**Kick-off: six-legged camera robot for inspection**

Building-services crews and security teams want to look under raised floors, above ceilings and through plant rooms without sending a person in. Wheeled cameras get stuck on cables. We'll build a small radio-controlled walking robot with six legs. It sends back video and sound, speaks to people nearby, senses what is close ahead and sees in the dark without visible floodlight. People must see from the front that it is live.

**Targets**
- Stands no more than 240 mm high, with at least 50 mm clear underneath, and walks straight through a 500 mm passage.
- Each foot can be placed forward, sideways and vertically, independently of the others.
- Legs no more than 30 mm across, to step between pipes. No drive cases or loose cables outside to snag.
- No more than 1.1 kg ready to walk, plus 50 g of payload on the roof.
- Walks at 40 mm/s or faster on level floor.
- Runs 25 minutes on a charge at an average draw of 24 W.
- Survives a level drop of 50 mm onto its feet.
- Dry indoor use, with dust.
- A switch on the robot cuts power to the legs.

**Must fit**
- Our video software's single-board computer: 65 x 30 mm, holes at 58 x 23 mm.
- Its camera board: 25 x 24 mm, upper holes 21 mm apart, M12 lens.
- The customer's 9 V adapter, with a 5.5 x 2.1 mm barrel plug.

**Business**
We expect to sell 50 a year. It is a premium product: function comes before cost. We are a small robot workshop. Large moulds can't be paid back at this volume, and one technician assembles and repairs each robot with hand tools.

The designer's answer:

**What one foot has to carry**

With six legs the robot can walk on two alternating tripods. One side then stands on its middle leg alone, which bears nearly half the weight. I allow 0.91 kg for the robot and 50 g of payload, so 0.96 kg x 9.81 / 2 gives 4.7 N on one foot.

Placing a foot freely takes three axes a leg: yaw at the body, pitch at the hip and pitch at the knee. That makes 18 drives, and their size decides the robot's.

The thigh is 82 mm and the shin 118 mm to the toe's centre. The middle feet walk drawn in by 15 mm to shorten their lever. At the far end of a 46 mm stride the worst middle foot is still 127 mm out from its hip pitch axis and 52 mm from its knee. There the hip needs at most 4.7 N x 0.127 m = 0.60 N m and the knee 4.7 x 0.052 = 0.24 N m. The foot stands further out than the two opposite do on average, so it bears rather less than half, and the leg's own weight comes off. I expect about 0.51 and 0.22 N m. The first step is worse, because one middle foot isn't drawn in yet. At 141 and 64 mm it asks at most 0.66 and 0.30 N m.

**Getting that torque into a slim leg**

The obvious drive is a boxed micro servo at every joint. One of 23 x 12 x 29 mm stalls at 0.42 N m, so it can't hold the hip, and its case would stand outside the link.

A gearmotor laid across the joint is the next choice. One strong enough for the hip is 32 mm long, which breaks the 30 mm limit before it has a bearing.

So each pitch motor lies along its link, and a bevel pair turns the drive through a right angle. The joint is then 21.5 mm across its caps.

- **Hip:** a 12 x 32 mm coreless planetary gearmotor, 0.22 N m rated. Through 3.6:1 at 92% that makes 0.73 N m. I rate it at 0.72, against 0.66 needed.
- **Knee:** a spur gearmotor 24 mm long, 0.1 N m rated. It gives 0.33 N m against 0.30. The hip's motor would fit the torque too, but it weighs 7 g more, out on the thigh.
- **Yaw:** no weight acts about this axis, so the micro servo serves here, inside the body. A 1 N push along the floor at 186 mm, a rear foot's furthest reach, asks 0.19 N m of its rated 0.2.

All three pass by under a tenth on estimated weight, efficiency and push, so the torques have to be measured.

**Keeping small teeth in mesh**

The pair is module 0.5 with 10 and 36 teeth, bought cut and case-hardened. At rated torque the teeth carry 0.72 N m / 7.65 mm = 94 N. Bearing seats in printed nylon would let that force spread the gears.

Pinion, wheel and pivot bearings therefore share one yoke, milled from 7075 aluminium. The pinion is held at both ends, by a ball bearing and a bronze bush. A shim of 0.1 to 0.3 mm behind the wheel sets the backlash. A 2 mm cross pin locks the wheel to its shaft, and its ends strike the yoke 2.4 degrees beyond each end of travel, so the same pin is the hard stop.

Hip and knee use the same yoke, shaft, caps and gears. That gives twelve identical gear heads a robot, and 600 a year is enough to justify fixtures.

**Two plates take the legs, the shells don't**

The leg loads could go into the body shell, but a 1 mm nylon wall would let the yaw axes lean. Two 2 mm aluminium plates stand 44.5 mm apart on six spacers instead. Each yaw servo hangs its output down through the upper plate, and a ball bearing in the lower plate holds the axis's other end. The foot load tilts the leg with up to 4.7 N x 169 mm, which becomes about 20 N at each support, 39 mm apart. The upper support is the servo's own bearing, which has no stated rating and has to be tested. The lower plate is a closed frame round the battery and ties left to right.

The battery, two lithium cells of 1.8 Ah, stands on edge in a keel between the legs. Six leg boards stand in a rack round the power board, with the motion board on top. The video computer hangs under the roof, which is nylon and lets the radio through. The roof is domed and its 1 mm wall is too thin to hold a screw. The payload therefore sits on two flat pads, 40 mm apart, each with a brass M2.5 insert 4 mm long.

**A foot that gives way**

With a rigid leg, a drop goes straight into the hip's gearbox. I estimate 0.58 to 0.71 N m there from 50 mm, against a peak of 0.45. Each tip therefore slides 10 mm into its shin against a coil spring. The spring holds 4.4 N when fitted and 7 N when pushed home. Where a middle leg's shin stands steepest, the load along it is at most 4.7 N x sin 72° = 4.5 N. That is a little above the fitted force, so the tip may need the friction in its guide to stay out. The spring needs more preload before release.

**Head and senses**

The camera sits behind a turned barrel in the snout. An infrared lamp shines through a dark port on each cheek, aimed 15 degrees outward. The range sensor and microphone are in the chin, the speaker is in the turret, and two red eyes are meant to show that the robot is live. They face up, tilted only 12.5 degrees forward, so being seen from the front has to be tried. Switch, charge socket and vents are in the rear wall.

**Making fifty a year without large moulds**

Shells, links, bands and hatch are PA12, sintered in powder. That allows hollow links with 1 to 1.2 mm walls and needs no tool. Bores that centre a gear yoke are reamed afterwards, and the forks' splines are broached. Plates are laser-cut, round fittings turned, yokes and motor plates milled. Only the rubber toe is moulded, in a small two-part tool. Motors, servos, gears, bearings, camera and computer are bought.

**Wires past two moving joints**

Two looms run to each leg, one for the hip's motor and angle sensor and one for the knee's. Clips on the rack hold them, a loop in the belly gives slack for yaw, and a slit rubber strap in the hip link takes the pull. The knee's loom passes close to the hip axis and coils inside the thigh. Nothing crosses the knee.

**Build and repair**

Each gear head is built and shimmed in the open. It slides into its link from the front and the motor from behind, and two M1.6 screws draw both against a wall of the link. Legs are screwed to the servo horns, then the lower plate closes over them. The servos' own screws are tightened last, so that each servo settles on its bearing's axis. Rack, boards, head and battery follow.

The battery comes out after four screws. Changing a leg means lifting the head to unplug its looms and taking off the lower plate, which is slower than I would like.

**Check against the brief**

- **Height:** met, 207 mm of 240.
- **Ground clearance:** met, 64 mm under the hip hubs against 50.
- **Passage:** met, about 410 mm of 500 over the toes.
- **Foot placement:** met with three axes a leg. Neighbouring legs share room, and only the controller keeps them apart; its limits are still to be worked out.
- **Leg width:** met, 23.6 mm of 30 at the widest, the drum at the body.
- **No snags:** met. Drives are inside, and the knee's loom shows only in a 2.2 mm slit at the hip.
- **Mass and payload:** mass to be weighed, payload met. I began with 0.8 kg; with bearings, screws and boards counted it comes to about 0.91 of 1.1. The joints are sized for the 50 g on top of that, at up to 0.66 of the hip's 0.72 N m, and it screws to the roof's two pads, which add less than 1 g with their inserts.
- **Speed:** to be tested under load. At 40 mm/s a stride takes 1.15 s, in which a knee turns up to 32 degrees, or 28 deg/s against 165 unloaded.
- **Run time:** to be tested. 24 W for 25 minutes is 10 Wh, and the pack holds 13.3.
- **Drop:** to be tested. I estimate 0.34 to 0.47 N m at the hip's gearbox, against a 0.45 peak, so the tip's spring or stroke must first be reworked. A 100 mm drop would be too much.
- **Dust:** to be tested. Bands and caps close the joints, but the body is vented.
- **Leg cut-off:** met by the rear switch, which cuts their 7.4 V rail. There are no brakes, so the robot sinks unless it crouches first. Whether that can pinch a hand has to be tried.
- **Computer, camera and adapter:** met, with holes at 58 x 23 mm and 21 mm apart, and a 5.5 x 2.1 mm socket.
- **Picture, sound and ranging:** parts fitted, to be tested, also in the dark.
- **Live sign:** to be tried from the front, as the eyes face up.
- **Hand tools:** drives come apart with a hex key; one technician's whole build is to be tried.
- **Cost:** not costed.

Two weak spots remain. A sideways drag of 1 N at a loaded foot can take the knee past its rated torque, though well short of its peak. How long its motor bears that must be worked out. The gear teeth are highly stressed for their size, so one leg needs a life test before the first batch.

design.py (build123d, millimetres) builds the pieces and their assembly, and ends with product, the parts list, where each made piece names the folder of its shop programs. Its other words: bodies: what moves as one, the first standing still; joins: how the copies of a body hold; joints: a tree, each at 0 in the pose drawn; stops: copies that meet at the end of a range; couples: gears, screws, belts and cables; springs: their two ends; cables: drawn only; order: each copy with the way it comes from, and how far; show: about six seconds of the product at work; yearly: how many are made in a year; spec: the ratings, loads, sizes and flows of such a product; drives: what moves each axis; tools: tool points with their payload; balances: it walks, flies, swims or balances. Part 1 of 3:

FILE: design.py
"""Six-legged camera robot: 18 axes, every drive inside the links or the body. Millimetres and degrees."""

import functools
import math

from build123d import *


# ---------------------------------------------------------------- skeleton
SEAM_Z = 119  # seam of the two shells above the floor: the origin of all body pieces
HIP_Z = -44  # hip pitch axes below the seam
HIP_LINK, THIGH, SHIN, TOE_R = 28, 82, 118, 2.7
YAW_AXES = {"front": (24, -33), "middle": (45, -3), "rear": (40, 37)}
# Each leg's yaw from square (rearward is plus) and its thigh's rise.
STANCE = {"left front": (-36, 20), "left middle": (16, 22), "left rear": (54, 20),
          "right front": (-64, 25), "right middle": (-21, 23), "right rear": (12, 20)}
# The front legs swing between the chin and the middle hips. Neighbours share their room: the controller keeps them apart.
YAW_RANGE = {"front": (-68, 22), "middle": (-60, 60), "rear": (-30, 90)}
LIFT_RANGE, BEND_RANGE = (-40, 50), (15, 105)  # thigh above level, shin against thigh

# ---------------------------------------------------------------- shells
WALL = 1
PLAN = [(35, -74), (58, -32), (58, 80), (45, 95)]  # half of the octagon at the seam
FRONT, REAR = PLAN[0][1], PLAN[-1][1]
# Facet rows: height, then how far the front, the cheeks, the sides, the rear corners and the rear stand in.
UPPER_FACETS = [(0, 0, 0, 0, 0, 0), (42, 0, 0, 0, 0, 0), (64, 0, 17, 21, 27, 17)]
LOWER_FACETS = [(-19, 16, 13, 13, 13, 13), (-11, 8, 4, 3, 3, 3), (0, 0, 0, 0, 0, 0)]
BELLY_Z = LOWER_FACETS[0][0]
# Roof sections: y, height in the middle, fall to the roof's edge.
ROOF = [(-78, 42.7, 0.3), (-43, 53, 2), (-8, 58.5, 4), (27, 60.5, 5), (62, 59.5, 5), (97, 54, 4.5)]
ROOF_EDGE, SHELL_EDGE_R = 45, 2.5
LIP_H, LIP_PLAY = 2, 0.25
HOOPS, HOOP_DEPTH = (-12, 8, 29, 66), 2.8  # ribs round the inside, for a hand's grip
VENT, VENT_Z, VENT_PITCH, VENTS = (36, 1.6), 32, 3.6, 4  # in the rear wall; air comes in round the hips' drums
GLUE_GAP = 0.2  # a side, in sintered seats
SHELL_SCREWS = [(49, -26), (47, 77)]
PAYLOAD_SCREWS, PAYLOAD_Z = [(20, 8)], 61  # pads on the roof, just higher than its crown, so that a flat base lies on them
CAMERA_Z, SNOUT_Y, SNOUT_ROOT, SNOUT_D, SNOUT_BLEND = 22, -85.5, (45, 40, 13), 40.4, 0.8
SNOUT_WALL = 1.8
# Raspberry Pi camera pattern, 21 x 12.5: the row in line with the lens holds the lens holder, the upper row the board
CAMERA_Y, CAMERA_HOLES, CAMERA_RESTS = -66.5, (21, 12.5), (11.8, -8.2)
CHEEK_ALONG, CHEEK_Z, PORT_D, PORT_T, PORT_DOME = 17, 19, 19, 2, 0.8
LAMP_AIM, LAMP_DEPTH = 15, 5  # each lamp looks ahead through its slanted port, so far outward of the camera's axis
DIMPLE_AT, DIMPLE_D = (-17, 18), 3
EYE_AT, EYE_SLOPE, LENS_T = (0, -40, 53.6), 12.5, 2
EYE_OUTLINE = [(3.6, -5.3), (9.2, 0.4), (15.6, 5.4), (12.2, -3)]  # inner tip, brow, outer tip, lower lid
EYE_BOARD, EYE_SCREW_X, EYE_DEPTH = (47, 17, 1), 20.3, 8
TURRET_Y, TURRET_Z = 47.5, 58.5
PANEL_X, PANEL_Z, PANEL_T = 33, 22, 2.4  # switch and charge socket in the rear wall
COMPUTER_AT, COMPUTER_HOLES = (0, 8, 50.5), (58, 23)  # Raspberry Pi Zero hole pattern
CHIN_Y, CHIN_EDGE_R = -66, 2.5
CHIN_FRONT = [(16, -52), (21, -44), (21, -9)]  # half outline: x, z
CHIN_PLAN = [(21, CHIN_Y), (21, -55.5), (9, -44)]
CHIN_BROW = [(CHIN_Y, -21), (-54, -9)]  # the bevel along its top: y, z
BEZEL_Z, CHIN_SLOT, CHIN_SLOT_Z = -39, (16, 1), -27
CHIN_HOLES, CHIN_HOLE_D = [(11, -32.5), (13.2, -32.5), (-10.5, -31)], 1.1
MIC_AT, MIC_D, MIC_T = (12.1, -32.5), 6, 2.7
RANGE_BOARD, RANGE_GAP = (13, 18, 1), 1.8
KEEL_PLAN = [(10.5, -48), (10.5, -17), (19.5, -8), (19.5, 68), (12, 75)]

# ---------------------------------------------------------------- chassis, battery and boards
PLATE_T, LOWER_PLATE_TOP, SPACER_L, SPACER_D = 2, -42, 44.5, 4.5
UPPER_PLATE_Z = LOWER_PLATE_TOP + SPACER_L
DECK_Z = UPPER_PLATE_Z + PLATE_T
SPACERS = [(15, -2), (15, 27), (15, 56)]
UPPER_PLATE = [(33, -56.5), (33, -35), (53.5, -30), (53.5, 20), (49, 27), (49, 69), (51.5, 73), (51.5, 81), (42.5, 81), (41, 60.5), (23.5, 60.5), (23.5, 77.5)]
PLATE_WINDOWS = [(0, -34, 29, 38), (0, 12.5, 35, 19), (0, 41.5, 35, 19), (0, 66, 35, 10), (0, -3, 20, 8), (0, 27, 20, 6), (0, 56, 20, 6),
                 (29.5, 2, 13, 40), (27, 41, 8, 28), (44.5, 22.4, 9, 5.4), (39.5, -25, 8, 7)]  # x, y, width, length
LOWER_PLATE, LOBE_R, LOBE_ARM = [(12, -43.6), (17, -37), (17, -12), (19.5, -8), (19.5, 69), (12, 76.5)], 5.8, 7
BATTERY, BATTERY_Y, WELL_HALF, WELL_ENDS, LINER = (15, 105, 34), 15.5, 8, (-37.5, 71.5), 1
BATTERY_PLUG, THERMISTOR_PLUG = (10.2, 12, 5.2), (4, 5, 2.9)  # XT30 and JST SH, on the pack's rear end
PAD, PAD_SQUEEZE = (12, 70, 2), 0.6
HATCH_T, HATCH_EAR, HATCH_SCREWS = 1.4, 2, [(13.5, -21), (13.5, 47)]
RACK_X, RACK_FIRST, RACK_PITCH, RACK_H = 21, -15, 31, 29
RACK_Y = RACK_FIRST + 1.5 * RACK_PITCH
RACK_FEET, RACK_FOOT_T = (14, 85), 2
LOOM_CLIPS, CLIP_H, CLIP_SLOT = {"front": (29.5, -15), "middle": (29.5, 17), "rear": (27, 46)}, 3, (3.8, 1.6)
LEG_BOARD, POWER_BOARD, MOTION_BOARD, ANGLE_BOARD = (28, 26, 0.8), (36, 90, 1), (50, 104, 1), (10, 7.5, 0.8)
POWER_HOLES, POWER_Z, MOTION_HOLES = [(-14, -41.5), (14, -41.5), (-14, 33.3), (14, 33.3)], 7.5, (43, 97)
# Sockets, in each board's own coordinates.
LEG_SOCKETS = {"hip": (-6.5, -9.3), "knee": (6.5, -9.3), "servo": (-8, 9.2), "bus": (6.5, 8.6)}
POWER_SOCKETS = {"battery": (0, 45), "link": (0, -45), "switch": (-12.4, 45), "charge": (12.4, 45), "thermistor": (14, 8), "chassis": (14, -9)}
BUS_SOCKETS_X, BUS_SOCKETS_Y = 4.8, (-17, -4.5, 8)
MOTION_SOCKETS = {"range": (3.1, -52), "eyes": (-4.5, -52), "microphone": (10.4, -52), "lamps": (-12.6, -52),
                  "link": (0, -40), "computer": (-14, 6), "speaker": (6, 28)}
EYE_SOCKET, EYE_LAMP, BOARD_HOLE = (0, 8.5), (10.8, -0.8), 2.7

# ---------------------------------------------------------------- turned fittings
NUT_THREAD, NUT_PITCH, NUT_D, NUT_T, NUT_SLOT = 20, 1, 24, 3, (2, 1)  # M20 x 1 on barrel and turret
TAIL_BORE, TAIL_RELIEF = 16, (18.6, 1.6)
BARREL_D, BARREL_H, BARREL_MOUTH, BARREL_SPIGOT, BARREL_BACK, BARREL_TAIL = 40, 4.5, 34, 35.2, 2, 7.5
BARREL_INSIDE = [(17.4, BARREL_H), (BARREL_MOUTH / 2, 4.1), (16.5, 1), (11.5, 0), (11.5, -0.6), (9.7, -0.6), (9.7, -1), (TAIL_BORE / 2, -1)]
TURRET_D, TURRET_H, COLLAR_D, COLLAR_H = 30, 22.5, 34.5, 3.3
TURRET_FLOOR, TURRET_TAIL, TURRET_PAD = 1.3, 5.8, 2.2
LID_H, LID_EDGE_R, GRILLE_RINGS, GRILLE_PITCH, GRILLE_D = 7, 1.5, 4, 2.7, 1.5
LID_THREAD, LID_PITCH, LID_SPIGOT, LID_TOP = 28, 0.75, 4, 1.2
SPEAKER_D, SPEAKER_T = 25, 4.5
BEZEL_D, BEZEL_H, BEZEL_EDGE_R, BEZEL_SPIGOT = 15, 1.2, 0.6, 10
BEZEL_INSIDE = [(6.3, BEZEL_H), (5.8, 0.6), (3.2, 0.6), (2.4, -0.2)]

# ---------------------------------------------------------------- pitch joint, the same at hip and knee
# In a drive's frame the joint turns about y, the gearmotor lies along -x and the bevel wheel on the +y side.
# Gears and bearings sit in one aluminium yoke, the gearmotor on a plate that is piloted in it. Two screws draw both against a wall of the link.
HUB_R, HUB_HALF, NECK_HALF, NECK_W = 10.4, 7.3, 8, 11.6
BAND_T, BAND_WRAP, BAND_SEAM, BAND_SIDE = 1, 97, (0.4, 0.2), 1.2
BARB, BARB_X, BARB_PLAY = 0.75, -0.2, 0.25  # once the joint is closed, the fork's saddle also keeps the band on
ROOM_R, ROOM_HALF, SOCKET_PLAY = HUB_R - BAND_T, 5.5, 0.15
BORE, BEARING_D, BEARING_W, FLANGE_D, FLANGE_T, RING_D = 6, 10, 3, 11.2, 0.6, 7.2  # MF106ZZ
PINION_BORE, PINION_BEARING_D, PINION_BEARING_W, PINION_RING_D = 5, 8, 2.5, 6  # MR85ZZ
SEAT_D, SEAT_END, PINION_SEAT_D = BEARING_D + 0.03, -4.2, PINION_BEARING_D + 0.03  # the outer rings are bonded
YOKE_R, YOKE_HALF, YOKE_ROOM, YOKE_CORNER_R = 6.8, 6.9, 5.4, 1.25
BEARING_FACE = YOKE_HALF + FLANGE_T
BULKHEAD_X, YOKE_BACK, SPIGOT_L, SEAT_CHAMFER = -9.7, -12, 1.5, 0.2
HUB_WALL, HUB_BORE, SPIGOT_D = 1.8, 9.5, 9.46  # the link's wall, its reamed bore, and the yoke's spigot in it
PINION_SEAT_X, CUP_X, CUP_TOP, CUP_HALF, CUP_D, CUP_FLOOR = -9.6, -5.2, -1.2, 3.7, 6.8, -6  # round the pinion
NOSE_X, NOSE_R, NOSE_TOP, NOSE_BEVEL = -4.2, 2.5, 2.2, (0.7, 1.2)  # carries the bush and stops the cross pin
BUSH_D, BUSH_BORE, BUSH_L, BUSH_PRESS, BUSH_LEAD_IN = 3, 2, NOSE_X - CUP_FLOOR, 0.02, 0.2
PLATE_X, MOTOR_PLATE_D, MOTOR_PLATE_T, EAR_R, EARS = YOKE_BACK - HUB_WALL, 12.8, 2.4, 1.6, [(-2.15, 5.3), (-2.15, -5.3)]  # ears: y, z
PILOT_D, PILOT_L, PLATE_BORE, PLATE_WEB, PLATE_SLOT = PINION_BEARING_D, 1.4, 5.6, 1, 3.4  # the slot holds the heads of the motor's screws
MOTOR_X, MOTOR_BOSS, MOTOR_HOLES, MOTOR_THREAD, MOTOR_ROOM = PLATE_X - MOTOR_PLATE_T, (4, 0.6), 9, 2.8, 0.25  # the face of an N20 gearbox, also on the hip's
FORK_GAP, CHEEK_R, CHEEK_HALF = 0.6, 8.75, 9.5
CAP_D, CAP_HALF, CAP_RECESS = 14, 10.7, (6, 0.9)
SPLINE_OD, SCALLOP_D, SCALLOP_AT, SCALLOP_PITCH, SCALLOPS, SPLINE_PLAY = 12, 3, 6.2, 36, 4, 0.02  # two groups of scallops on the cap's boss
# The cap on the wheel's side draws shaft, wheel and shim up against its bearing. The other cap seats on the shaft, clear of its bearing.
SHIM_D, SHIM_T, SHAFT_ENDS = 8, 0.2, (BEARING_FACE - 0.2, -BEARING_FACE - 0.1)  # a shim of 0.1 to 0.3 is picked to give the backlash
SHAFT_D, SHAFT_THREAD, SHAFT_CORE, SHAFT_LEAD_IN = BORE - 0.01, 6.4, 1.6, 0.3
TONGUE_W, TONGUE_L, SLOT_L, SLOT_R, TONGUE_PLAY = 3, 2.1, 3, 1, 0.05
PIN_D, PIN_L, PIN_Y, PIN_PRESS = 2, 12, 0.4, 0.01  # locks wheel to shaft; its ends meet the yoke's nose 2.4 degrees past each end of the range
MODULE, PINION_TEETH, WHEEL_TEETH, SHIFT, BACKLASH, FACE_WIDTH = 0.5, 10, 36, 0.4, 0.1, 2.8
THICKENING = 0.09  # the pinion's teeth are so much thicker and the wheel's thinner, so that the pinion's tips don't harden through
WHEEL_HUB_D, MAGNET_D, MAGNET_T, MAGNET_Y = 7.6, 8, 2, -2.2  # 55 mT at the sensor, which reads to 130
GEARBOX, MOTOR_SHAFT, MOTOR_FLAT, MOTOR_SHAFT_L, MOTOR_PLAY = (12, 10), 3, 1, 4, 0.03
COUPLING_D, COUPLING_L, COUPLING_LEAD_IN, SHANK_L = PINION_BORE - 0.005, 5.8, 0.2, 2.7  # takes the pinion's shank and the motor's shaft
HIP_MOTOR, KNEE_MOTOR, CAN_D, TERMINAL_Y = (17, 15), (9, 15), 12, 3.5  # lengths of gearbox and motor
HOLLOW_END, HOLLOW_LEAD_IN = -18, 0.5  # where a link's hollow leads into the motor plate's socket
WAY_Y, WAY_Z, WAY_D, WAY_FLOOR = -4.65, 5.75, 2, 4.7  # wire ways above and below the motor
ANGLE_BOARD_AT, SENSOR_X = (0, -2.5, -YOKE_R - 0.05 - ANGLE_BOARD[2]), 1.9

# ---------------------------------------------------------------- links
# Rows: x along the link, half width, bottom, top, fullness (2 is an ellipse, 5 nearly square).
ARM_SLOPE = 41
ARM_ROWS = [(-38, 9.2, -8.8, 8.4, 2.9), (-27, 10.4, -9.2, 8.6, 2.8), (-18, 11.5, -8.8, 10.2, 2.8), (-14, 10.6, -8.6, 9.6, 3), (YOKE_BACK, 8.4, -8.3, 8.3, 3.8)]
ARM_HOLLOW = (-37, HOLLOW_END)
DRUM_R, DRUM_Z, DRUM_PLAY, DRUM_LEAD_IN, DRUM_WALL = 11.8, (19, 38), 0.7, 1, 1.2
DRUM_BAR, DRIVER_WAY = (8.6, 4), (4.3, 6.1)  # the bar under the horn; bore and outside of the way to each of its screws
STRAP_R, STRAP_W, STRAP_T, STRAP_SPAN, STRAP_HOLE = 9.8, 4, 2, 54, 1.6  # the rubber strap that grips the looms, so many degrees each way
STRAP_LOOMS, PEG_D, PEG_HEAD = {"hip": -5, "knee": 34}, 2, (2.8, 0.8)  # each loom so many degrees from the drum's back
IDLER_BORE, IDLER_D, IDLER_W, IDLER_FLANGE, IDLER_RING_D = 3, 7, 3, (8.1, 0.8), 4.2  # F683ZZ
POST_D, IDLER_SEAT_D, YAW_FLOAT = 8.6, IDLER_D + 0.1, 0.3  # the bearing is bonded where its screw draws it
STUD_NOSE, STUD_FLANGE, STUD_BODY, STUD_PRESS, STUD_LEAD_IN = (4.1, 0.6), (6, 0.6), (5, 4), 0.05, 0.3  # the idler's insert: diameter and length of each step
IDLER_FACE = LOWER_PLATE_TOP - HIP_Z + IDLER_FLANGE[1] + YAW_FLOAT
POST_FOOT = IDLER_FACE + STUD_NOSE[1] + STUD_FLANGE[1]
THIGH_ROWS = [(7, 9.4, -6.6, 6.6, 5), (10, 9.6, -8.2, 8.2, 4.8), (14, 9.4, -8.9, 8.9, 3.7), (23, 8.9, -9.2, 9.5, 3),
              (40, 8.5, -9, 9.9, 3), (57, 8.3, -8.7, 9.4, 3.5), (67, 8.1, -8.5, 8.9, 4), (THIGH + YOKE_BACK, 7.6, -8.2, 8.3, 4.2)]
THIGH_HOLLOW = (12.5, THIGH + HOLLOW_END)
SHIN_ROWS = [(4.5, 9.2, -5.8, 9, 5), (11, 8.8, -5, 9.2, 5), (24, 7, -2.9, 9.7, 4.5), (50, 6.1, -1.5, 10.3, 4.5), (78, 5.6, -1.2, 10, 3.6)]
SHIN_HOLLOWS, LINK_WALL = [(12.3, 26), (40.5, 55.5)], 1
# The tip is drawn along the shin, from the toe's centre. It slides into the shin against a spring when a foot lands hard.
TIP_L, TIP_Z, TOE_TILT, TOE_L, TOE_PEG = SHIN - SHIN_ROWS[-1][0], 4.4, 9, 5, (2.8, 4)
TIP_ROWS = [(-TIP_L, 4.3, 0.1, 8.7, 3.2), (-30, 4.15, 0.1, 8.2, 2.9), (-18, 3.7, -0.8, 6.4, 2.4), (1 - TOE_L, 3, -2.4, 3.6, 2)]
TIP_STROKE, TIP_PLAY, TIP_LAND, STEM_W, STEM_R, STEM_L = 10, 0.25, 4, 6.4, 0.8, 37
SPRING_D, SPRING_WIRE, SPRING_COILS, SPRING_FREE, SPRING_L, SPRING_BORE = 4.4, 0.45, 26, 44, 27, 4.8  # 4.4 N fitted, 7 N pushed home
STOP_X, STOP_L, STOP_PILOT, STOP_SLOT = 58, 4, 1.7, (2.5, 1.6)  # set screw under the shin; width and depth of its slot in the stem
STEM_END = SHIN - TIP_L - TIP_LAND - STEM_L

# ---------------------------------------------------------------- yaw servo and horn
SERVO, SERVO_OFFSET, SERVO_HOLES, SERVO_EARS = (22.8, 12), 5.4, 28, (32, 2)
SERVO_BASE, SERVO_TOP, SERVO_DOME, SPLINE_TOP, SPLINE_D = -20.5, 4.2, 8, 11.3, 4.8
HORN, HORN_HUB, HORN_HOLES = (21, 5, 2), (7, 4.2), 17

# ---------------------------------------------------------------- screws
M16, M16_CLEAR = 1.6, 1.8
M2, M2_CLEAR, M25, M25_CLEAR, M25_COARSE = 2, 2.2, 2.5, 2.8, 3.1
M3, TAPPING_PILOT, PILOT_DEPTH, BOSS_D = 3, 1.75, 6.1, 4.6
INSERT = (3.5, 4)  # the catalogue's hole and length; the knurl is 0.4 larger and melts its way in

UP = (Align.CENTER, Align.CENTER, Align.MIN)
DOWN = (Align.CENTER, Align.CENTER, Align.MAX)


def sin(degrees):
    return math.sin(math.radians(degrees))


def cos(degrees):
    return math.cos(math.radians(degrees))


def both(half):
    """A half outline or a list of places, with its mirror image across x = 0."""
    return [*half, *[(-x, y) for x, y in reversed(half)]]


def corners(size, y=0):
    return [(sx * size[0] / 2, y + sy * size[1] / 2) for sy in (-1, 1) for sx in (-1, 1)]


def spot(place, x=0, y=0, z=0):
    return (place * Pos(x, y, z)).position


def across(y):
    """A sketch plane square to y, with x and z as they are. Extruding goes toward -y."""
    return Plane.XZ.offset(-y)


# Frames on the body and on the links.
BODY = Pos(0, 0, SEAM_Z)
FORWARD = Rot(90, 0, 0)  # own z along -y
AXLE = Rot(-90, 0, 0)  # own z along +y
FLIP = Rot(180, 0, 0)
ALONG_MOTOR = Rot(0, -90, 0)  # own z along -x
BARREL_SEAT = Pos(0, SNOUT_Y, CAMERA_Z) * FORWARD
TURRET_SEAT = Pos(0, TURRET_Y, TURRET_Z)
EYE_SEAT = Pos(*EYE_AT) * Rot(EYE_SLOPE, 0, 0)
CHIN_FACE = Pos(0, CHIN_Y, 0) * FORWARD
CHEEK_TURN = math.degrees(math.atan2(PLAN[1][1] - PLAN[0][1], PLAN[1][0] - PLAN[0][0]))
CHEEKS = [Pos(s * (PLAN[0][0] + CHEEK_ALONG * cos(CHEEK_TURN)), FRONT + CHEEK_ALONG * sin(CHEEK_TURN), CHEEK_Z) * Rot(0, 0, s * CHEEK_TURN) * FORWARD for s in (1, -1)]
LAMP_SEATS = [cheek * Pos(0, 0, -PORT_T - 0.4) * Rot(0, s * (LAMP_AIM - CHEEK_TURN), 0) for cheek, s in zip(CHEEKS, (1, -1))]
SWITCH_SEAT, JACK_SEAT = [Pos(s * PANEL_X, REAR, PANEL_Z) * AXLE for s in (-1, 1)]
HIP_DRIVE = Pos(HIP_LINK, 0, 0) * Rot(0, ARM_SLOPE, 0)
KNEE_DRIVE = Pos(THIGH, 0, 0)
MID_TURN = {"hip": -ARM_SLOPE - sum(LIFT_RANGE) / 2, "knee": sum(BEND_RANGE) / 2}  # a fork's turn in its drive's frame at mid range, where the cross pin stands upright
TOE_SEAT = Rot(0, TOE_TILT, 0) * ALONG_MOTOR
SPRING_SEAT = Pos(STEM_END - TIP_STROKE, 0, TIP_Z) * Rot(0, 90, 0)
STOP_SEAT = Pos(STOP_X, 0, TIP_Z - STEM_W / 2 + STOP_SLOT[1] - 0.3 - STOP_L) * FLIP
YAW_POINTS = both(list(YAW_AXES.values()))
SERVO_SEATS = [Pos(s * x, y, DECK_Z) * Rot(0, 0, -90 if row == "front" else 90) * FLIP for s in (1, -1) for row, (x, y) in YAW_AXES.items()]


# ================================================================ legs
def between(rows, x):
    """The row at x, on a smooth curve through the given rows that never overshoots them."""
    rates = [[(v - u) / (b[0] - a[0]) for u, v in zip(a, b)] for a, b in zip(rows, rows[1:])]
    slopes = [rates[0], *([2 * p * q / (p + q) if p * q > 0 else 0 for p, q in zip(a, b)] for a, b in zip(rates, rates[1:])), rates[-1]]
    k = max(i for i in range(len(rows) - 1) if i == 0 or rows[i][0] <= x)
    h = rows[k + 1][0] - rows[k][0]
    t = (x - rows[k][0]) / h
    return [(1 + 2 * t) * (1 - t) ** 2 * a + t * (1 - t) ** 2 * h * p + t * t * (3 - 2 * t) * b + t * t * (t - 1) * h * q
            for a, b, p, q in zip(rows[k], rows[k + 1], slopes[k], slopes[k + 1])]


def sections(rows, count, span=None, wall=0):
    """Sections to loft a link through, closer together at its ends; with a wall, those of its hollow."""
    start, end = span or (rows[0][0], rows[-1][0])
    faces = []
    for k in range(count):
        f = k / (count - 1)
        x, half, bottom, top, full = between(rows, start + (end - start) * (0.4 * f + 0.3 * (1 - cos(180 * f))))
        rays = [(a, (abs(cos(a)) ** full + abs(sin(a)) ** full) ** (-1 / full)) for a in range(-90, 270, 15)]
        points = [Vector(x, (half - wall) * r * cos(a), (bottom + top) / 2 + ((top - bottom) / 2 - wall) * r * sin(a)) for a, r in rays]
        faces.append(Face(Wire([Edge.make_spline(points, periodic=True, parameters=list(range(len(points) + 1)))])))
    return faces


def band_outline(inner, outer, wrap):
    with BuildSketch() as band:
        Circle(outer)
        Circle(inner, mode=Mode.SUBTRACT)
        Polygon((0, 0), *[(2 * outer * cos(a), 2 * outer * sin(a)) for a in (-wrap, -wrap / 3, wrap / 3, wrap)], align=None, mode=Mode.INTERSECT)
    return band.sketch


@functools.cache
def hub_body():
    """The round cover at the end of hip link and thigh: two jaws that lie on the gear yoke."""
    with BuildPart() as hub:
        with BuildSketch(Plane.YZ.offset(PLATE_X)):
            RectangleRounded(NECK_W, 2 * NECK_HALF, 0.5)
        extrude(amount=-PLATE_X - 3)
        with BuildSketch(Plane.XZ):
            Circle(HUB_R)
            add(band_outline(ROOM_R, HUB_R + 1, BAND_WRAP + 1), mode=Mode.SUBTRACT)
            with Locations((YOKE_R - 1.3, 0)):
                Rectangle(HUB_R, 2 * HUB_R, align=(Align.MIN, Align.CENTER), mode=Mode.SUBTRACT)
        extrude(amount=HUB_HALF, both=True)
        with Locations(*[turn * Pos(BARB_X + BARB_PLAY, s * HUB_HALF, ROOM_R - BARB - 0.1) for turn in (Location(), FLIP) for s in (1, -1)]):  # notches for the band's barbs
            Box(1.75, 2 * BAND_SIDE + 0.2, BARB + 0.2, align=(Align.MAX, Align.CENTER, Align.MIN), mode=Mode.SUBTRACT)
    return hub.part


def motor_plate_outline(grow=0):
    """Seen along the motor: x is the drive's y, and y its z."""
    with BuildSketch() as outline:
        Circle(MOTOR_PLATE_D / 2)
        with Locations(*EARS):
            Circle(EAR_R)
        fillet(outline.vertices().filter_by(lambda v: abs(math.hypot(v.X, v.Y) - MOTOR_PLATE_D / 2) < 0.01 and v.X < 0), 2)
        if grow:
            offset(amount=grow)
    return outline.sketch


@functools.cache
def hub_room():
    """Gear room, the yoke's socket, and the wall that yoke and motor plate are screwed to"""
    with BuildPart() as room:
        with BuildSketch(Plane.XZ):
            Circle(ROOM_R)
            add(band_outline(1, HUB_R, BAND_WRAP + 1))
        extrude(amount=ROOM_HALF, both=True)
        with Locations((0, ANGLE_BOARD_AT[1], ANGLE_BOARD_AT[2])):  # ledge under the angle board
            Box(2 * HUB_R, ANGLE_BOARD[1], 3, align=(Align.MAX, Align.CENTER, Align.MAX), mode=Mode.SUBTRACT)
        with Locations((-ANGLE_BOARD[0] / 2 - GLUE_GAP, *ANGLE_BOARD_AT[1:])):  # groove for its edge
            Box(2 * HUB_R, ANGLE_BOARD[1] + 2 * GLUE_GAP, ANGLE_BOARD[2] + 0.3, align=(Align.MIN, Align.CENTER, Align.MIN))
        with BuildSketch(Plane.YZ.offset(YOKE_BACK)):
            Rectangle(2 * HUB_HALF + 1, 2 * (YOKE_R + SOCKET_PLAY))
        extrude(amount=HUB_R - YOKE_BACK)
        with BuildSketch(Plane.YZ.offset(YOKE_BACK)):  # a loom's plug passes the bore; the loom is then pushed aside, past the screw's notch, into its way
            Circle(HUB_BORE / 2)
            for y, z in EARS:
                loom = Vector(WAY_Y, math.copysign(WAY_Z, z))
                SlotCenterPoint((loom + Vector(y, z)) / 2, loom, WAY_D + 0.2)
                SlotCenterPoint((y, z / 2), (y, z), WAY_D)
        extrude(amount=-HUB_WALL)
    return room.part


def motor_way(length, *ways):
    """The gearmotor slides in from behind on its plate, whose ears keep it from turning"""
    with BuildPart() as room:
        with BuildSketch(Plane.YZ.offset(PLATE_X)):
            add(motor_plate_outline(MOTOR_ROOM))
        extrude(amount=-length)
        with Locations(Pos(HOLLOW_END - 0.1, 0, 0) * ALONG_MOTOR):
            Cone(MOTOR_PLATE_D / 2, MOTOR_PLATE_D / 2 + MOTOR_ROOM + HOLLOW_LEAD_IN, 1.2, align=DOWN)
        for side, run in zip((1, -1), ways):
            with BuildSketch(Plane.YZ.offset(PLATE_X)):
                SlotCenterPoint((WAY_Y / 2, side * WAY_Z / 2), (WAY_Y, side * WAY_Z), WAY_D + 0.2)
            extrude(amount=-run)
    return room.part


@functools.cache
def fork_cheeks(web):
    """The two round cheeks of a fork, and the webs that tie them to the link."""
    with BuildPart() as cheeks:
        with BuildSketch(Plane.XZ):
            Circle(CHEEK_R)
        extrude(amount=CHEEK_HALF, both=True)
        fillet(cheeks.edges().filter_by(GeomType.CIRCLE), 0.6)
        with BuildSketch(Plane.XZ):
            Rectangle(HUB_R + 2, web, align=(Align.MIN, Align.CENTER))
        extrude(amount=HUB_HALF + FORK_GAP + 1, both=True)
    return cheeks.part


SCALLOP_ANGLES = [half + SCALLOP_PITCH * (k - (SCALLOPS - 1) / 2) for half in (0, 180) for k in range(SCALLOPS)]
SCALLOP_PLACES = [(SCALLOP_AT * cos(a), SCALLOP_AT * sin(a)) for a in SCALLOP_ANGLES]


def cap_spline(grow=0):
    """The scalloped boss of a pivot cap. Its two wide lands let it into the fork only in line with the shaft's slot"""
    with BuildSketch() as spline:
        Circle(SPLINE_OD / 2 + grow)
        with Locations(*SCALLOP_PLACES):
            Circle(SCALLOP_D / 2 - grow, mode=Mode.SUBTRACT)
    return spline.sketch


@functools.cache
def fork_room(kind):
    """The saddle between the cheeks, the splines that the pivot caps drive, and a relief for the neck at the folded end."""
    fold = BEND_RANGE[1] + 3 if kind == "knee" else ARM_SLOPE + LIFT_RANGE[1] + 3
    with BuildPart() as room:
        with BuildSketch(Plane.XZ):
            Circle(HUB_R + FORK_GAP)
        extrude(amount=HUB_HALF + FORK_GAP, both=True)
        with BuildSketch(Plane(Rot(0, -MID_TURN[kind], 0) * AXLE)):
            add(cap_spline(SPLINE_PLAY))
        extrude(amount=CAP_HALF, both=True)
        with Locations((Location() if kind == "knee" else FLIP) * Rot(0, -fold, 0) * Pos(0, 0, -NECK_HALF - 0.2)):
            Box(-YOKE_BACK, 2 * (HUB_HALF + FORK_GAP), NECK_HALF, align=(Align.MAX, Align.CENTER, Align.MIN))
    return room.part


HORN_SEAT = DRUM_Z[1] - HORN[2]
LINK_SCREWS = [Pos(0, s * HORN_HOLES / 2, DRUM_Z[1] - DRUM_BAR[1]) * FLIP for s in (1, -1)]


def on_strap(angle):
    return (-STRAP_R * cos(angle), -STRAP_R * sin(angle))


def strap_blank(grow=0):
    with BuildSketch() as blank:
        with BuildLine():
            arc = CenterArc((0, 0), STRAP_R, 180 - STRAP_SPAN, 2 * STRAP_SPAN, mode=Mode.PRIVATE)
        SlotArc(arc, STRAP_W + 2 * grow)
    return blank.sketch


STRAP_Z, PEGS = DRUM_Z[1] - STRAP_T, [on_strap(s * STRAP_SPAN) for s in (1, -1)]


def make_hip_link():
    inner_r, motor_l = DRUM_R - DRUM_WALL, MOTOR_PLATE_T + sum(HIP_MOTOR)
    with BuildPart() as hollow:  # lets the belly's air reach the motor
        loft([HIP_DRIVE * face for face in sections(ARM_ROWS, 6, ARM_HOLLOW, DRUM_WALL)])
        with BuildSketch(Plane.XZ):
            Polygon((0, DRUM_Z[0] - 2.4), (POST_D / 2 - 0.4, DRUM_Z[0] - 2.4), (inner_r - 1.5, DRUM_Z[0] + 1.1), (inner_r, DRUM_Z[0] + 2.6),
                    (inner_r, DRUM_Z[1]), (0, DRUM_Z[1]), align=None)
        revolve(axis=Axis.Z)
        with Locations((0, -HORN_HOLES / 2, 0)):  # a wall keeps the looms out of the screw's way
            Cylinder(DRIVER_WAY[1] / 2, DRUM_Z[1], align=UP, mode=Mode.SUBTRACT)
    with BuildPart() as link:
        loft([HIP_DRIVE * face for face in sections(ARM_ROWS, 12)])
        with BuildSketch(Plane.XZ):  # drum that closes the belly's opening
            Polygon((0, DRUM_Z[0] - 4), (POST_D / 2 - 0.1, DRUM_Z[0] - 4), (DRUM_R - 2, DRUM_Z[0]), (DRUM_R, DRUM_Z[0] + 2),
                    (DRUM_R, DRUM_Z[1] - 0.5), (DRUM_R - 0.5, DRUM_Z[1]), (0, DRUM_Z[1]), align=None)
        revolve(axis=Axis.Z)
        add(hollow.part, mode=Mode.SUBTRACT)
        with BuildSketch(Plane.XZ):  # post for the idler bearing
            Polygon((0, POST_FOOT), (POST_D / 2 - 0.4, POST_FOOT), (POST_D / 2, POST_FOOT + 0.4), (POST_D / 2, DRUM_Z[0] + 2), (0, DRUM_Z[0] + 2), align=None)
        revolve(axis=Axis.Z)
        with BuildSketch(Plane.XY.offset(DRUM_Z[1])):  # bar that is screwed to the horn, and a shelf for each end of the strap
            Circle(inner_r + 0.3)
            with Locations((DRUM_BAR[0] / 2, 0)):
                Rectangle(DRUM_BAR[0] + STRAP_W, 2 * DRUM_R, align=(Align.MAX, Align.CENTER), mode=Mode.INTERSECT)
        extrude(amount=-DRUM_BAR[1])
        with Locations(HIP_DRIVE):
            add(hub_body())
            add(hub_room(), mode=Mode.SUBTRACT)
            add(motor_way(2 * motor_l, 2 * motor_l, motor_l - 9), mode=Mode.SUBTRACT)
        with BuildSketch(Plane(HIP_DRIVE * Plane.YZ.offset(PLATE_X - motor_l + 3).location)):  # room for the knee's loom to turn up to the strap
            with Locations((WAY_Y, WAY_Z - 2)):
                RectangleRounded(4.4, 5, 1.5)
        extrude(amount=-motor_l / 2, mode=Mode.SUBTRACT)
        with BuildSketch(Plane.XY.offset(STRAP_Z)):  # the strap's bed and its two pegs
            add(strap_blank(0.2))
            with Locations((PEGS[0][0], 0)):
                Rectangle(DRUM_R, 2 * DRUM_R, align=(Align.MAX, Align.CENTER))
        extrude(amount=STRAP_T, dir=(0, 0, 1), mode=Mode.SUBTRACT)
        with Locations(*[(x, y, STRAP_Z) for x, y in PEGS]):
            Cylinder(PEG_D / 2, STRAP_T, align=UP)
            with Locations((0, 0, STRAP_T)):
                Cone(PEG_HEAD[0] / 2, PEG_D / 2 - 0.2, PEG_HEAD[1], align=UP)
        with BuildSketch(Plane.XY.offset(HORN_SEAT)):  # the horn's bed
            Rectangle(HORN[1] + 2 * GLUE_GAP, 2 * DRUM_R)
            Circle(HORN_HUB[0] / 2 + GLUE_GAP)
        extrude(amount=HORN[2], mode=Mode.SUBTRACT)
        with Locations((0, 0, HORN_SEAT)):
            Cylinder(2.3, 3, align=DOWN, mode=Mode.SUBTRACT)
        with Locations(*LINK_SCREWS):  # the driver passes beside the motor
            Cylinder(DRIVER_WAY[0] / 2, DRUM_Z[1], align=UP, mode=Mode.SUBTRACT)
            Cylinder(M2_CLEAR / 2 + 0.1, DRUM_BAR[1], align=DOWN, mode=Mode.SUBTRACT)
        with Locations((0, 0, POST_FOOT)):
            Cylinder((STUD_BODY[0] - STUD_PRESS) / 2, DRUM_Z[0] - POST_FOOT, align=UP, mode=Mode.SUBTRACT)
    return link.part


def make_idler_insert():
    """Its knurl is melted into the post as far as the flange. The nose stands on the bearing's inner ring alone"""
    flange_top = STUD_NOSE[1] + STUD_FLANGE[1]
    r, top = STUD_BODY[0] / 2, flange_top + STUD_BODY[1]
    with BuildPart() as stud:
        with BuildSketch(Plane.XZ):
            Polygon((0, 0), (STUD_NOSE[0] / 2, 0), (STUD_NOSE[0] / 2, STUD_NOSE[1]), (STUD_FLANGE[0] / 2, STUD_NOSE[1]), (STUD_FLANGE[0] / 2, flange_top),
                    (r, flange_top), (r, top - STUD_LEAD_IN), (r - STUD_LEAD_IN, top), (0, top), align=None)
        revolve(axis=Axis.Z)
        Hole(M3 / 2)
    return stud.part


def strap_outline():
    with BuildSketch() as outline:
        add(strap_blank())
        with Locations(*PEGS):
            Circle(PEG_D / 2, mode=Mode.SUBTRACT)
        with Locations(*[Pos(*on_strap(angle)) * Rot(0, 0, angle) for angle in STRAP_LOOMS.values()]):
            Circle(STRAP_HOLE / 2, mode=Mode.SUBTRACT)
            Rectangle(STRAP_W, 0.4, align=(Align.MIN, Align.CENTER), mode=Mode.SUBTRACT)
    return outline.sketch


def make_cable_strap():
    """Grips both looms in its slit holes and takes their pull. It is unbuttoned from its pegs to draw the hip's motor"""
    with BuildPart() as strap:
        extrude(strap_outline(), amount=STRAP_T, dir=(0, 0, 1))
    return strap.part


def make_thigh():
    with BuildPart() as thigh:
        loft(sections(THIGH_ROWS, 22))
        add(fork_cheeks(12.5))
        with Locations(KNEE_DRIVE):
            add(hub_body())
        loft(sections(THIGH_ROWS, 8, THIGH_HOLLOW, LINK_WALL), mode=Mode.SUBTRACT)
        with Locations(KNEE_DRIVE):
            add(hub_room(), mode=Mode.SUBTRACT)
            add(motor_way(THIGH + PLATE_X, 8, 8), mode=Mode.SUBTRACT)
        with BuildSketch(Plane.YZ):  # room for the gearbox's corners; the knee's motor comes and goes through the fork
            RectangleRounded(GEARBOX[0] + 2 * MOTOR_ROOM, GEARBOX[1] + 2 * MOTOR_ROOM, 0.6)
        extrude(amount=THIGH + PLATE_X, mode=Mode.SUBTRACT)
        add(fork_room("hip"), mode=Mode.SUBTRACT)
    return thigh.part


def make_shin():
    with BuildPart() as shin:
        loft(sections(SHIN_ROWS, 12))
        add(fork_cheeks(9))
        for span in SHIN_HOLLOWS:
            loft(sections(SHIN_ROWS, 5, span, LINK_WALL), mode=Mode.SUBTRACT)
        add(fork_room("knee"), mode=Mode.SUBTRACT)
        mouth = Pos(SHIN, 0, 0) * sections(TIP_ROWS, 2, wall=-TIP_PLAY)[0]  # guides of the tip's land and stem
        extrude(mouth, amount=TIP_LAND + TIP_STROKE + 0.5, dir=(-1, 0, 0), mode=Mode.SUBTRACT)
        with BuildSketch(Plane.YZ.offset(STEM_END - TIP_STROKE)):
            with Locations((0, TIP_Z)):
                RectangleRounded(STEM_W + 2 * TIP_PLAY, STEM_W + 2 * TIP_PLAY, STEM_R + TIP_PLAY)
        extrude(amount=STEM_L + TIP_STROKE, mode=Mode.SUBTRACT)
        with BuildSketch(Plane.YZ):  # lets the powder out
            with Locations((0, 1.5)):
                Circle(2.5)
        extrude(amount=SHIN_HOLLOWS[0][0] + 1, mode=Mode.SUBTRACT)
        with Locations(SPRING_SEAT):
            Cylinder(SPRING_D / 2 - 1, 4, mode=Mode.SUBTRACT)
        with Locations(STOP_SEAT * Pos(0, 0, 1)):
            Cylinder(STOP_PILOT / 2, STOP_L + 1, align=DOWN, mode=Mode.SUBTRACT)
    return shin.part


def make_tip():
    root = sections(TIP_ROWS, 2)[0]
    with BuildPart() as tip:
        loft(sections(TIP_ROWS, 8))
        split(bisect_by=Plane(TOE_SEAT * Pos(0, 0, TOE_L)), keep=Keep.TOP)
        with Locations(TOE_SEAT * Pos(0, 0, TOE_L)):
            Cylinder(TOE_PEG[0] / 2, TOE_PEG[1], align=DOWN)
        extrude(root, amount=TIP_LAND, dir=(-1, 0, 0))  # land and stem
        with BuildSketch(Plane.YZ.offset(STEM_END - SHIN)):
            with Locations((0, TIP_Z)):
                RectangleRounded(STEM_W, STEM_W, STEM_R)
        extrude(amount=STEM_L)
        chamfer(tip.faces().sort_by(Axis.X)[0].edges(), 0.3)
        with Locations(Pos(STEM_END - SHIN, 0, TIP_Z) * Rot(0, 90, 0)):  # the spring's pocket
            Cylinder(SPRING_BORE / 2, SPRING_L - TIP_STROKE, align=UP, mode=Mode.SUBTRACT)
        with Locations((STOP_X - SHIN - M2 / 2, 0, TIP_Z - STEM_W / 2)):  # the stop screw's slot
            Box(TIP_STROKE + M2 + 1, *STOP_SLOT, align=(Align.MIN, Align.CENTER, Align.MIN), mode=Mode.SUBTRACT)
    return tip.part


def make_tip_spring():
    with BuildPart() as spring:
        Cylinder(SPRING_D / 2, SPRING_L, align=UP)
        Hole(SPRING_D / 2 - SPRING_WIRE)
    return spring.part


def make_toe():
    """Rubber end of the tip; it stands along z, round end down."""
    with BuildPart() as toe:
        with BuildSketch(Plane.XZ):
            with BuildLine():
                RadiusArc((0, -TOE_R), (TOE_R, 0), -TOE_R)
                Polyline((TOE_R, 0), (TIP_ROWS[-1][1], TOE_L), (0, TOE_L), (0, -TOE_R))
            make_face()
        revolve(axis=Axis.Z)
        with Locations((0, 0, TOE_L)):
            Cylinder(TOE_PEG[0] / 2 + 0.02, TOE_PEG[1], align=DOWN, mode=Mode.SUBTRACT)
    return toe.part


def make_knee_band():
    """Snaps round the hub and closes the gear room."""
    with BuildPart() as band:
        with BuildSketch(Plane.XZ):
            add(band_outline(ROOM_R, HUB_R, BAND_WRAP))
        extrude(amount=HUB_HALF, both=True)
        with BuildSketch(*[across(y) for y in (HUB_HALF, BAND_SIDE - HUB_HALF)]):  # side walls round the yoke's arms, and barbs
            add(band_outline(YOKE_R + SOCKET_PLAY, HUB_R - 0.5, 70))
            Rectangle(3 * HUB_R, 2 * (YOKE_R - 0.1), mode=Mode.INTERSECT)
            for s in (1, -1):
                Polygon(*[(BARB_X + x, s * (ROOM_R + z)) for x, z in ((0, 0.3), (0, -BARB), (-0.4, -BARB), (-0.95, 0.1))][::s], align=None)
        extrude(amount=BAND_SIDE, dir=(0, -1, 0))
        with BuildSketch(Plane.XZ):
            Circle(HUB_R + 1)
            Circle(HUB_R - BAND_SEAM[1], mode=Mode.SUBTRACT)
        extrude(amount=BAND_SEAM[0] / 2, both=True, mode=Mode.SUBTRACT)
    return band.part


def make_hip_band():
    with BuildPart() as band:
        add(make_knee_band())
        with Locations((0, -YOKE_ROOM, -2)):  # slit in which the knee's loom follows the thigh
            Box(3 * HUB_R, WAY_D + 0.2, 2 * HUB_R, align=(Align.CENTER, Align.MIN, Align.MIN), mode=Mode.SUBTRACT)
    return band.part


NOSE_PLAN = [(NOSE_X, -YOKE_ROOM), (NOSE_X, NOSE_TOP), (CUP_FLOOR + NOSE_BEVEL[0], NOSE_TOP), (CUP_FLOOR, NOSE_TOP - NOSE_BEVEL[1]), (CUP_FLOOR, CUP_TOP)]
SPIGOT_END = YOKE_BACK - SPIGOT_L


def yoke_pocket(*cup):
    """The room between the yoke's arms as seen from above, with this outline along its back."""
    with BuildSketch() as pocket:
        Polygon((HUB_R, -YOKE_ROOM), (HUB_R, YOKE_ROOM), (BULKHEAD_X, YOKE_ROOM), *cup, align=None)
        fillet(pocket.vertices().filter_by(lambda v: v.X < 0 and (v.X < BULKHEAD_X + 0.1 or v.Y < 0.1 - YOKE_ROOM or (v.X, v.Y) == NOSE_PLAN[-1])), YOKE_CORNER_R)
    return pocket.sketch


def make_gear_yoke():
    """Holds both ends of the pinion and the pivot's bearings in one piece of metal"""
    with BuildPart() as yoke:
        with BuildSketch(Plane.XZ):
            Circle(YOKE_R)
            Rectangle(-YOKE_BACK, 2 * YOKE_R, align=(Align.MAX, Align.CENTER))
        extrude(amount=YOKE_HALF, both=True)
        with Locations(Pos(YOKE_BACK, 0, 0) * ALONG_MOTOR):
            Cylinder(SPIGOT_D / 2, SPIGOT_L, align=UP)
        chamfer(yoke.faces().sort_by(Axis.X)[0].edges(), SEAT_CHAMFER)
        extrude(yoke_pocket((BULKHEAD_X, CUP_TOP), *reversed(NOSE_PLAN)), amount=YOKE_R, both=True, mode=Mode.SUBTRACT)
        for s in (1, -1):
            with BuildSketch(Plane.XY.offset(s * NOSE_R)):  # the nose's flanks, on which the cross pin stops
                add(yoke_pocket((BULKHEAD_X, CUP_TOP), (CUP_X, CUP_TOP), (CUP_X, -YOKE_ROOM)))
            extrude(amount=YOKE_R, dir=(0, 0, s), mode=Mode.SUBTRACT)
            with BuildSketch(Plane.XY.offset(s * CUP_HALF)):  # top of the cup, under the screw's head
                add(yoke_pocket((BULKHEAD_X, -YOKE_ROOM)))
            extrude(amount=YOKE_R, dir=(0, 0, s), mode=Mode.SUBTRACT)
            with BuildSketch(Plane.XY.offset(s * WAY_FLOOR)):  # wire way through the bulkhead
                SlotCenterPoint((YOKE_BACK, WAY_Y), (BULKHEAD_X + WAY_D, WAY_Y), WAY_D)
            extrude(amount=YOKE_R, dir=(0, 0, s), mode=Mode.SUBTRACT)
        with Locations(*[turn * Pos(0, 0, -SEAT_END) for turn in (AXLE, FORWARD)]):
            Cylinder(SEAT_D / 2, YOKE_HALF, align=UP, mode=Mode.SUBTRACT)
        for d, mouth in ((SEAT_D, AXLE * Pos(0, 0, YOKE_HALF)), (SEAT_D, FORWARD * Pos(0, 0, YOKE_HALF)), (PINION_SEAT_D, Pos(SPIGOT_END, 0, 0) * ALONG_MOTOR)):
            with Locations(mouth):
                Cone(d / 2, d / 2 + SEAT_CHAMFER, SEAT_CHAMFER, align=DOWN, mode=Mode.SUBTRACT)
        for d, floor in ((PINION_SEAT_D, PINION_SEAT_X), (CUP_D, CUP_FLOOR), (BUSH_D, 0)):
            with Locations(Pos(floor, 0, 0) * ALONG_MOTOR):
                Cylinder(d / 2, floor - SPIGOT_END, align=UP, mode=Mode.SUBTRACT)
        with Locations(*[Pos(BULKHEAD_X, y, z) * ALONG_MOTOR for y, z in EARS]):
            Cylinder(M16_CLEAR / 2, BULKHEAD_X - YOKE_BACK, align=UP, mode=Mode.SUBTRACT)
    return yoke.part


PLATE_SEAT = Plane.YZ.offset(MOTOR_X).location
MOTOR_SCREWS = [(s * MOTOR_HOLES / 2, 0) for s in (1, -1)]

def make_motor_plate():
    """The gearmotor's face lies at z = 0. The pilot enters the pinion bearing's seat, so that motor and pinion have one axis"""
    with BuildPart() as plate:
        extrude(motor_plate_outline(), amount=MOTOR_PLATE_T, dir=(0, 0, 1))
        Cylinder(PILOT_D / 2, MOTOR_PLATE_T + PILOT_L, align=UP)
        chamfer(plate.faces().sort_by(Axis.Z)[-1].edges(), SEAT_CHAMFER)
        with Locations((0, 0, PLATE_WEB)):
            Cylinder(PLATE_BORE / 2, MOTOR_PLATE_T + PILOT_L, align=UP, mode=Mode.SUBTRACT)
            Box(MOTOR_PLATE_D + 1, PLATE_SLOT, MOTOR_PLATE_T + PILOT_L, align=UP, mode=Mode.SUBTRACT)
        Hole((MOTOR_BOSS[0] + MOTOR_PLAY) / 2)
        with Locations(*MOTOR_SCREWS):
            Hole(M16_CLEAR / 2)
        with Locations(*EARS):
            Hole(M16 / 2)
    return plate.part


def make_nose_bush():
    with BuildPart() as bush:
        Cylinder((BUSH_D + BUSH_PRESS) / 2, BUSH_L, align=UP)
        chamfer(bush.edges().sort_by(Axis.Z)[-1], BUSH_LEAD_IN)
        Hole(BUSH_BORE / 2)
    return bush.part


# Straight bevel pair of 3.6:1, bought cut and case-hardened: both gears have their cone's apex at the origin and their axis along z
CONE_DISTANCE = MODULE / 2 * math.hypot(PINION_TEETH, WHEEL_TEETH)
TOOTH_SCALE = 1 - FACE_WIDTH / CONE_DISTANCE
WHEEL_BACK, WHEEL_WEB, WHEEL_END, PINION_BACK = 4, 1, BEARING_FACE - BEARING_W - SHIM_T, 9.2


def on_cone(teeth, height, turn=0):
    """A point on a gear's back cone, so far above the pitch circle and so many radians round."""
    cone = math.atan2(teeth, PINION_TEETH + WHEEL_TEETH - teeth)
    r = CONE_DISTANCE * math.sin(cone) + height * math.cos(cone)
    return Vector(r * math.cos(turn), r * math.sin(turn), CONE_DISTANCE * math.cos(cone) - height * math.sin(cone))


def tooth_gap(teeth, shift, thickening, z):
    """One gap with 20 degree involute flanks, as the plane at z cuts it."""
    stretch = math.hypot(PINION_TEETH, WHEEL_TEETH) / (PINION_TEETH + WHEEL_TEETH - teeth)
    pitch_r, root, tip = MODULE * teeth / 2 * stretch, MODULE * (shift - 1.2), MODULE * (shift + 1.15)
    base_r, gap = pitch_r * cos(20), MODULE * (math.pi / 2 - 2 * shift * sin(20) / cos(20)) - thickening + BACKLASH / 2

    def involute(r):
        pressure = math.acos(min(base_r / r, 1))
        return math.tan(pressure) - pressure

    def flank(height, side):
        point = on_cone(teeth, height, side * stretch * (gap / 2 / pitch_r + involute(pitch_r + height) - involute(pitch_r)))
        return point * (z / point.Z)

    with BuildLine() as outline:
        for side in (1, -1):
            Spline(*[flank(root + (tip - root) * k / 6, side) for k in range(7)])
        Line(flank(root, 1), flank(root, -1))
        ThreePointArc(flank(tip, 1), flank(tip + 0.05, 0), flank(tip, -1))
    return Face(Wire(outline.edges()))


def cone_edge(teeth, height, scale=1):
    point = on_cone(teeth, height) * scale
    return (point.X, point.Z)


def bevel_wheel():
    tip = MODULE * (1 - SHIFT)
    rim, (tip_r, tip_z) = MODULE * WHEEL_TEETH / 2, cone_edge(WHEEL_TEETH, tip)
    web_r, web_z = cone_edge(WHEEL_TEETH, -2.4 * MODULE, TOOTH_SCALE)
    with BuildPart() as wheel:
        with BuildSketch(Plane.XZ):
            Polygon((0, MAGNET_Y), (WHEEL_HUB_D / 2, MAGNET_Y), (WHEEL_HUB_D / 2, web_z), (web_r, web_z), cone_edge(WHEEL_TEETH, tip, TOOTH_SCALE), (rim, tip_z * rim / tip_r),
                    (rim, WHEEL_BACK), (rim - 1, WHEEL_BACK), (web_r, web_z + WHEEL_WEB), (WHEEL_HUB_D / 2, web_z + WHEEL_WEB), (RING_D / 2, WHEEL_END), (0, WHEEL_END), align=None)
        revolve(axis=Axis.Z)
        gap = loft([tooth_gap(WHEEL_TEETH, -SHIFT, -THICKENING, z) for z in (1.3, WHEEL_BACK + 0.3)], mode=Mode.PRIVATE)
        with PolarLocations(0, WHEEL_TEETH):
            add(gap, mode=Mode.SUBTRACT)
        with Locations(Pos(0, 0, WHEEL_END), Pos(0, 0, MAGNET_Y) * FLIP):
            CounterSinkHole(BORE / 2 + 0.01, BORE / 2 + 0.2, counter_sink_angle=90)
        with Locations((0, 0, PIN_Y)):
            Cylinder((PIN_D - PIN_PRESS) / 2, WHEEL_HUB_D + 1, rotation=(90, 0, 0), mode=Mode.SUBTRACT)
    return wheel.part


def bevel_pinion():
    """Spigot and shank lie under the root cone, so the cutter runs out clear at both ends of the teeth."""
    tip, spigot = MODULE * (1 + SHIFT), BUSH_BORE / 2 - 0.015
    toe, heel = cone_edge(PINION_TEETH, tip, TOOTH_SCALE + 0.005), cone_edge(PINION_TEETH, tip)
    with BuildPart() as pinion:
        with BuildSketch(Plane.XZ):
            Polygon((0, -NOSE_X), (spigot - 0.2, -NOSE_X), (spigot, 0.2 - NOSE_X), (spigot, toe[1]), toe, heel,
                    (cone_edge(PINION_TEETH, MODULE * (SHIFT - 1.3))[0], PINION_BACK), (0, PINION_BACK), align=None)
        revolve(axis=Axis.Z)
        gap = loft([tooth_gap(PINION_TEETH, SHIFT, THICKENING, z) for z in (toe[1] - 1, PINION_BACK + 1)], mode=Mode.PRIVATE)
        with PolarLocations(0, PINION_TEETH):
            add(gap, mode=Mode.SUBTRACT)
        with BuildSketch(Plane.XY.offset(PINION_BACK)):
            add(flatted(MOTOR_SHAFT, MOTOR_FLAT))
        extrude(amount=SHANK_L)
        chamfer(pinion.edges().group_by(Axis.Z)[-1], 0.2)
    return pinion.part


def coupling_bore():
    return flatted(MOTOR_SHAFT + MOTOR_PLAY, MOTOR_FLAT + MOTOR_PLAY / 2)


COUPLING_COLLAR = -PINION_SEAT_X - PINION_BACK


def make_coupling():
    """Runs in the pinion's bearing. The pinion is bonded into one end of its D bore; the motor's shaft slides into the other"""
    with BuildPart() as coupling:
        Cylinder(COUPLING_D / 2, COUPLING_L, align=UP)
        chamfer(coupling.edges().sort_by(Axis.Z)[-1], COUPLING_LEAD_IN)
        Cylinder(PINION_RING_D / 2, COUPLING_COLLAR, align=UP)
        extrude(coupling_bore(), amount=COUPLING_L, dir=(0, 0, 1), mode=Mode.SUBTRACT)
    return coupling.part


def flatted(d, flat):
    """The section of a shaft with one flat, on its +y side."""
    with BuildSketch() as section:
        Circle(d / 2)
        with Locations((0, flat)):
            Rectangle(d, d, align=(Align.CENTER, Align.MIN), mode=Mode.SUBTRACT)
    return section.sketch


def make_pivot_shaft():
    """The wheel is pinned to it; a slot in each end drives a cap"""
    top, bottom = SHAFT_ENDS
    with BuildPart() as shaft:
        with Locations((0, 0, bottom)):
            Cylinder(SHAFT_D / 2, top - bottom, align=UP)
        chamfer(shaft.edges().filter_by(GeomType.CIRCLE), SHAFT_LEAD_IN)
        with Locations(Pos(0, 0, top), Pos(0, 0, bottom) * Rot(0, 180, 0)):
            Hole(M2 / 2, SHAFT_THREAD)
        Hole(SHAFT_CORE / 2)
        with BuildSketch(Plane.XZ):
            with Locations((0, top), (0, bottom)):
                RectangleRounded(TONGUE_W + TONGUE_PLAY, 2 * SLOT_L, SLOT_R)
            with Locations((0, PIN_Y)):
                Circle((PIN_D - PIN_PRESS) / 2)
        extrude(amount=BORE, both=True, mode=Mode.SUBTRACT)
    return shaft.part


# The cap's heights, from its shoulder.
CAP_BOSS, CAP_UNDER, CAP_TOP = HUB_HALF + FORK_GAP - BEARING_FACE, CHEEK_HALF - BEARING_FACE, CAP_HALF - BEARING_FACE
CAP_SINK_D, CAP_EDGE_R, CAP_PILOT_D, CAP_LEAD_IN, TONGUE_LEAD_IN = 4.5, 0.6, BORE - 0.03, 0.3, 0.2


def make_pivot_cap():
    """Takes the torque from the shaft's slot into the fork's spline."""
    floor = CAP_TOP - CAP_RECESS[1]
    with BuildPart() as cap:
        with BuildSketch():  # tongue, which also centres the cap in the bearing
            Circle(CAP_PILOT_D / 2)
            Rectangle(TONGUE_W, CAP_D, mode=Mode.INTERSECT)
        extrude(amount=-TONGUE_L)
        chamfer(cap.edges().group_by(Axis.Z)[0], TONGUE_LEAD_IN)
        Cylinder(RING_D / 2, CAP_BOSS, align=UP)  # shoulder, no wider than the inner ring
        with BuildSketch(Plane.XZ):
            Polygon((0, CAP_BOSS), (SPLINE_OD / 2 - CAP_LEAD_IN, CAP_BOSS), (SPLINE_OD / 2, CAP_BOSS + CAP_LEAD_IN), (SPLINE_OD / 2, CAP_UNDER), (0, CAP_UNDER), align=None)
        revolve(axis=Axis.Z)
        with Locations(*SCALLOP_PLACES):
            Cylinder(SCALLOP_D / 2, CAP_UNDER, align=UP, mode=Mode.SUBTRACT)
        with Locations((0, 0, CAP_UNDER)):
            Cylinder(CAP_D / 2, CAP_TOP - CAP_UNDER, align=UP)
        fillet(cap.edges().sort_by(Axis.Z)[-1], CAP_EDGE_R)
        with Locations((0, 0, floor)):
            Cylinder(CAP_RECESS[0] / 2, CAP_RECESS[1], align=UP, mode=Mode.SUBTRACT)
            CounterSinkHole(M2_CLEAR / 2, CAP_SINK_D / 2, counter_sink_angle=90)
    return cap.part


# ================================================================ body
def plan_at(*steps):
    """The octagon with its faces moved in by these amounts."""
    ring, lines = [(0, FRONT), *PLAN, (0, REAR)], []
    for a, b, step in zip(ring, ring[1:], steps):
        n = Vector(b[1] - a[1], a[0] - b[0]).normalized()
        lines.append((n.X, n.Y, n.X * a[0] + n.Y * a[1] - step))
    return both([((c * e - b * f) / (a * e - b * d), (a * f - c * d) / (a * e - b * d)) for (a, b, c), (d, e, f) in zip(lines, lines[1:])])


def faceted(rows, wall=0, rise=0):
    with BuildPart() as block:
        for z, *steps in rows:
            with BuildSketch(Plane.XY.offset(z + rise)):
                Polygon(*plan_at(*[step + wall for step in steps]), align=None)
        loft(ruled=True)
    return block.part


@functools.cache
def upper_form(wall):
    """The upper shell as one solid; with a wall, the room inside it."""
    reach = PLAN[1][0] + 4
    with BuildPart() as roof:
        for y, z, fall in ROOF:
            with BuildSketch(across(y)):
                with BuildLine():
                    eaves = z - wall - fall * (reach / ROOF_EDGE) ** 2
                    ThreePointArc((-reach, eaves), (0, z - wall), (reach, eaves))
                    Polyline((reach, eaves), (reach, -5), (-reach, -5), (-reach, eaves))
                make_face()
        loft()
    with BuildPart() as form:
        add(faceted(UPPER_FACETS, wall, -wall / 2))
        add(roof.part, mode=Mode.INTERSECT)
        if not wall:
            fillet(form.edges().filter_by(lambda edge: edge.center().Z > 1), SHELL_EDGE_R)
    return form.part


def snout(root_y, tip_y, wall):
    with BuildPart() as form:
        with BuildSketch(across(root_y)):
            with Locations((0, CAMERA_Z)):
                RectangleRounded(SNOUT_ROOT[0] - 2 * wall, SNOUT_ROOT[1] - 2 * wall, SNOUT_ROOT[2] - wall)
        with BuildSketch(across(tip_y)):
            with Locations((0, CAMERA_Z)):
                RectangleRounded(SNOUT_D - 2 * wall, SNOUT_D - 2 * wall, SNOUT_D / 2 - wall - 0.2)
        loft()
    return form.part


def eye_outline(grow=0):
    inner, brow, outer, lid = EYE_OUTLINE
    with BuildSketch() as eye:
        with BuildLine():
            ThreePointArc(inner, brow, outer)
            ThreePointArc(outer, lid, inner)
        make_face()
        fillet(eye.vertices(), 0.5)
        if grow:
            offset(amount=grow)
    return eye.sketch


def both_eyes(grow):
    with BuildSketch() as eyes:
        add(eye_outline(grow))
        mirror(about=Plane.YZ)
    return eyes.sketch
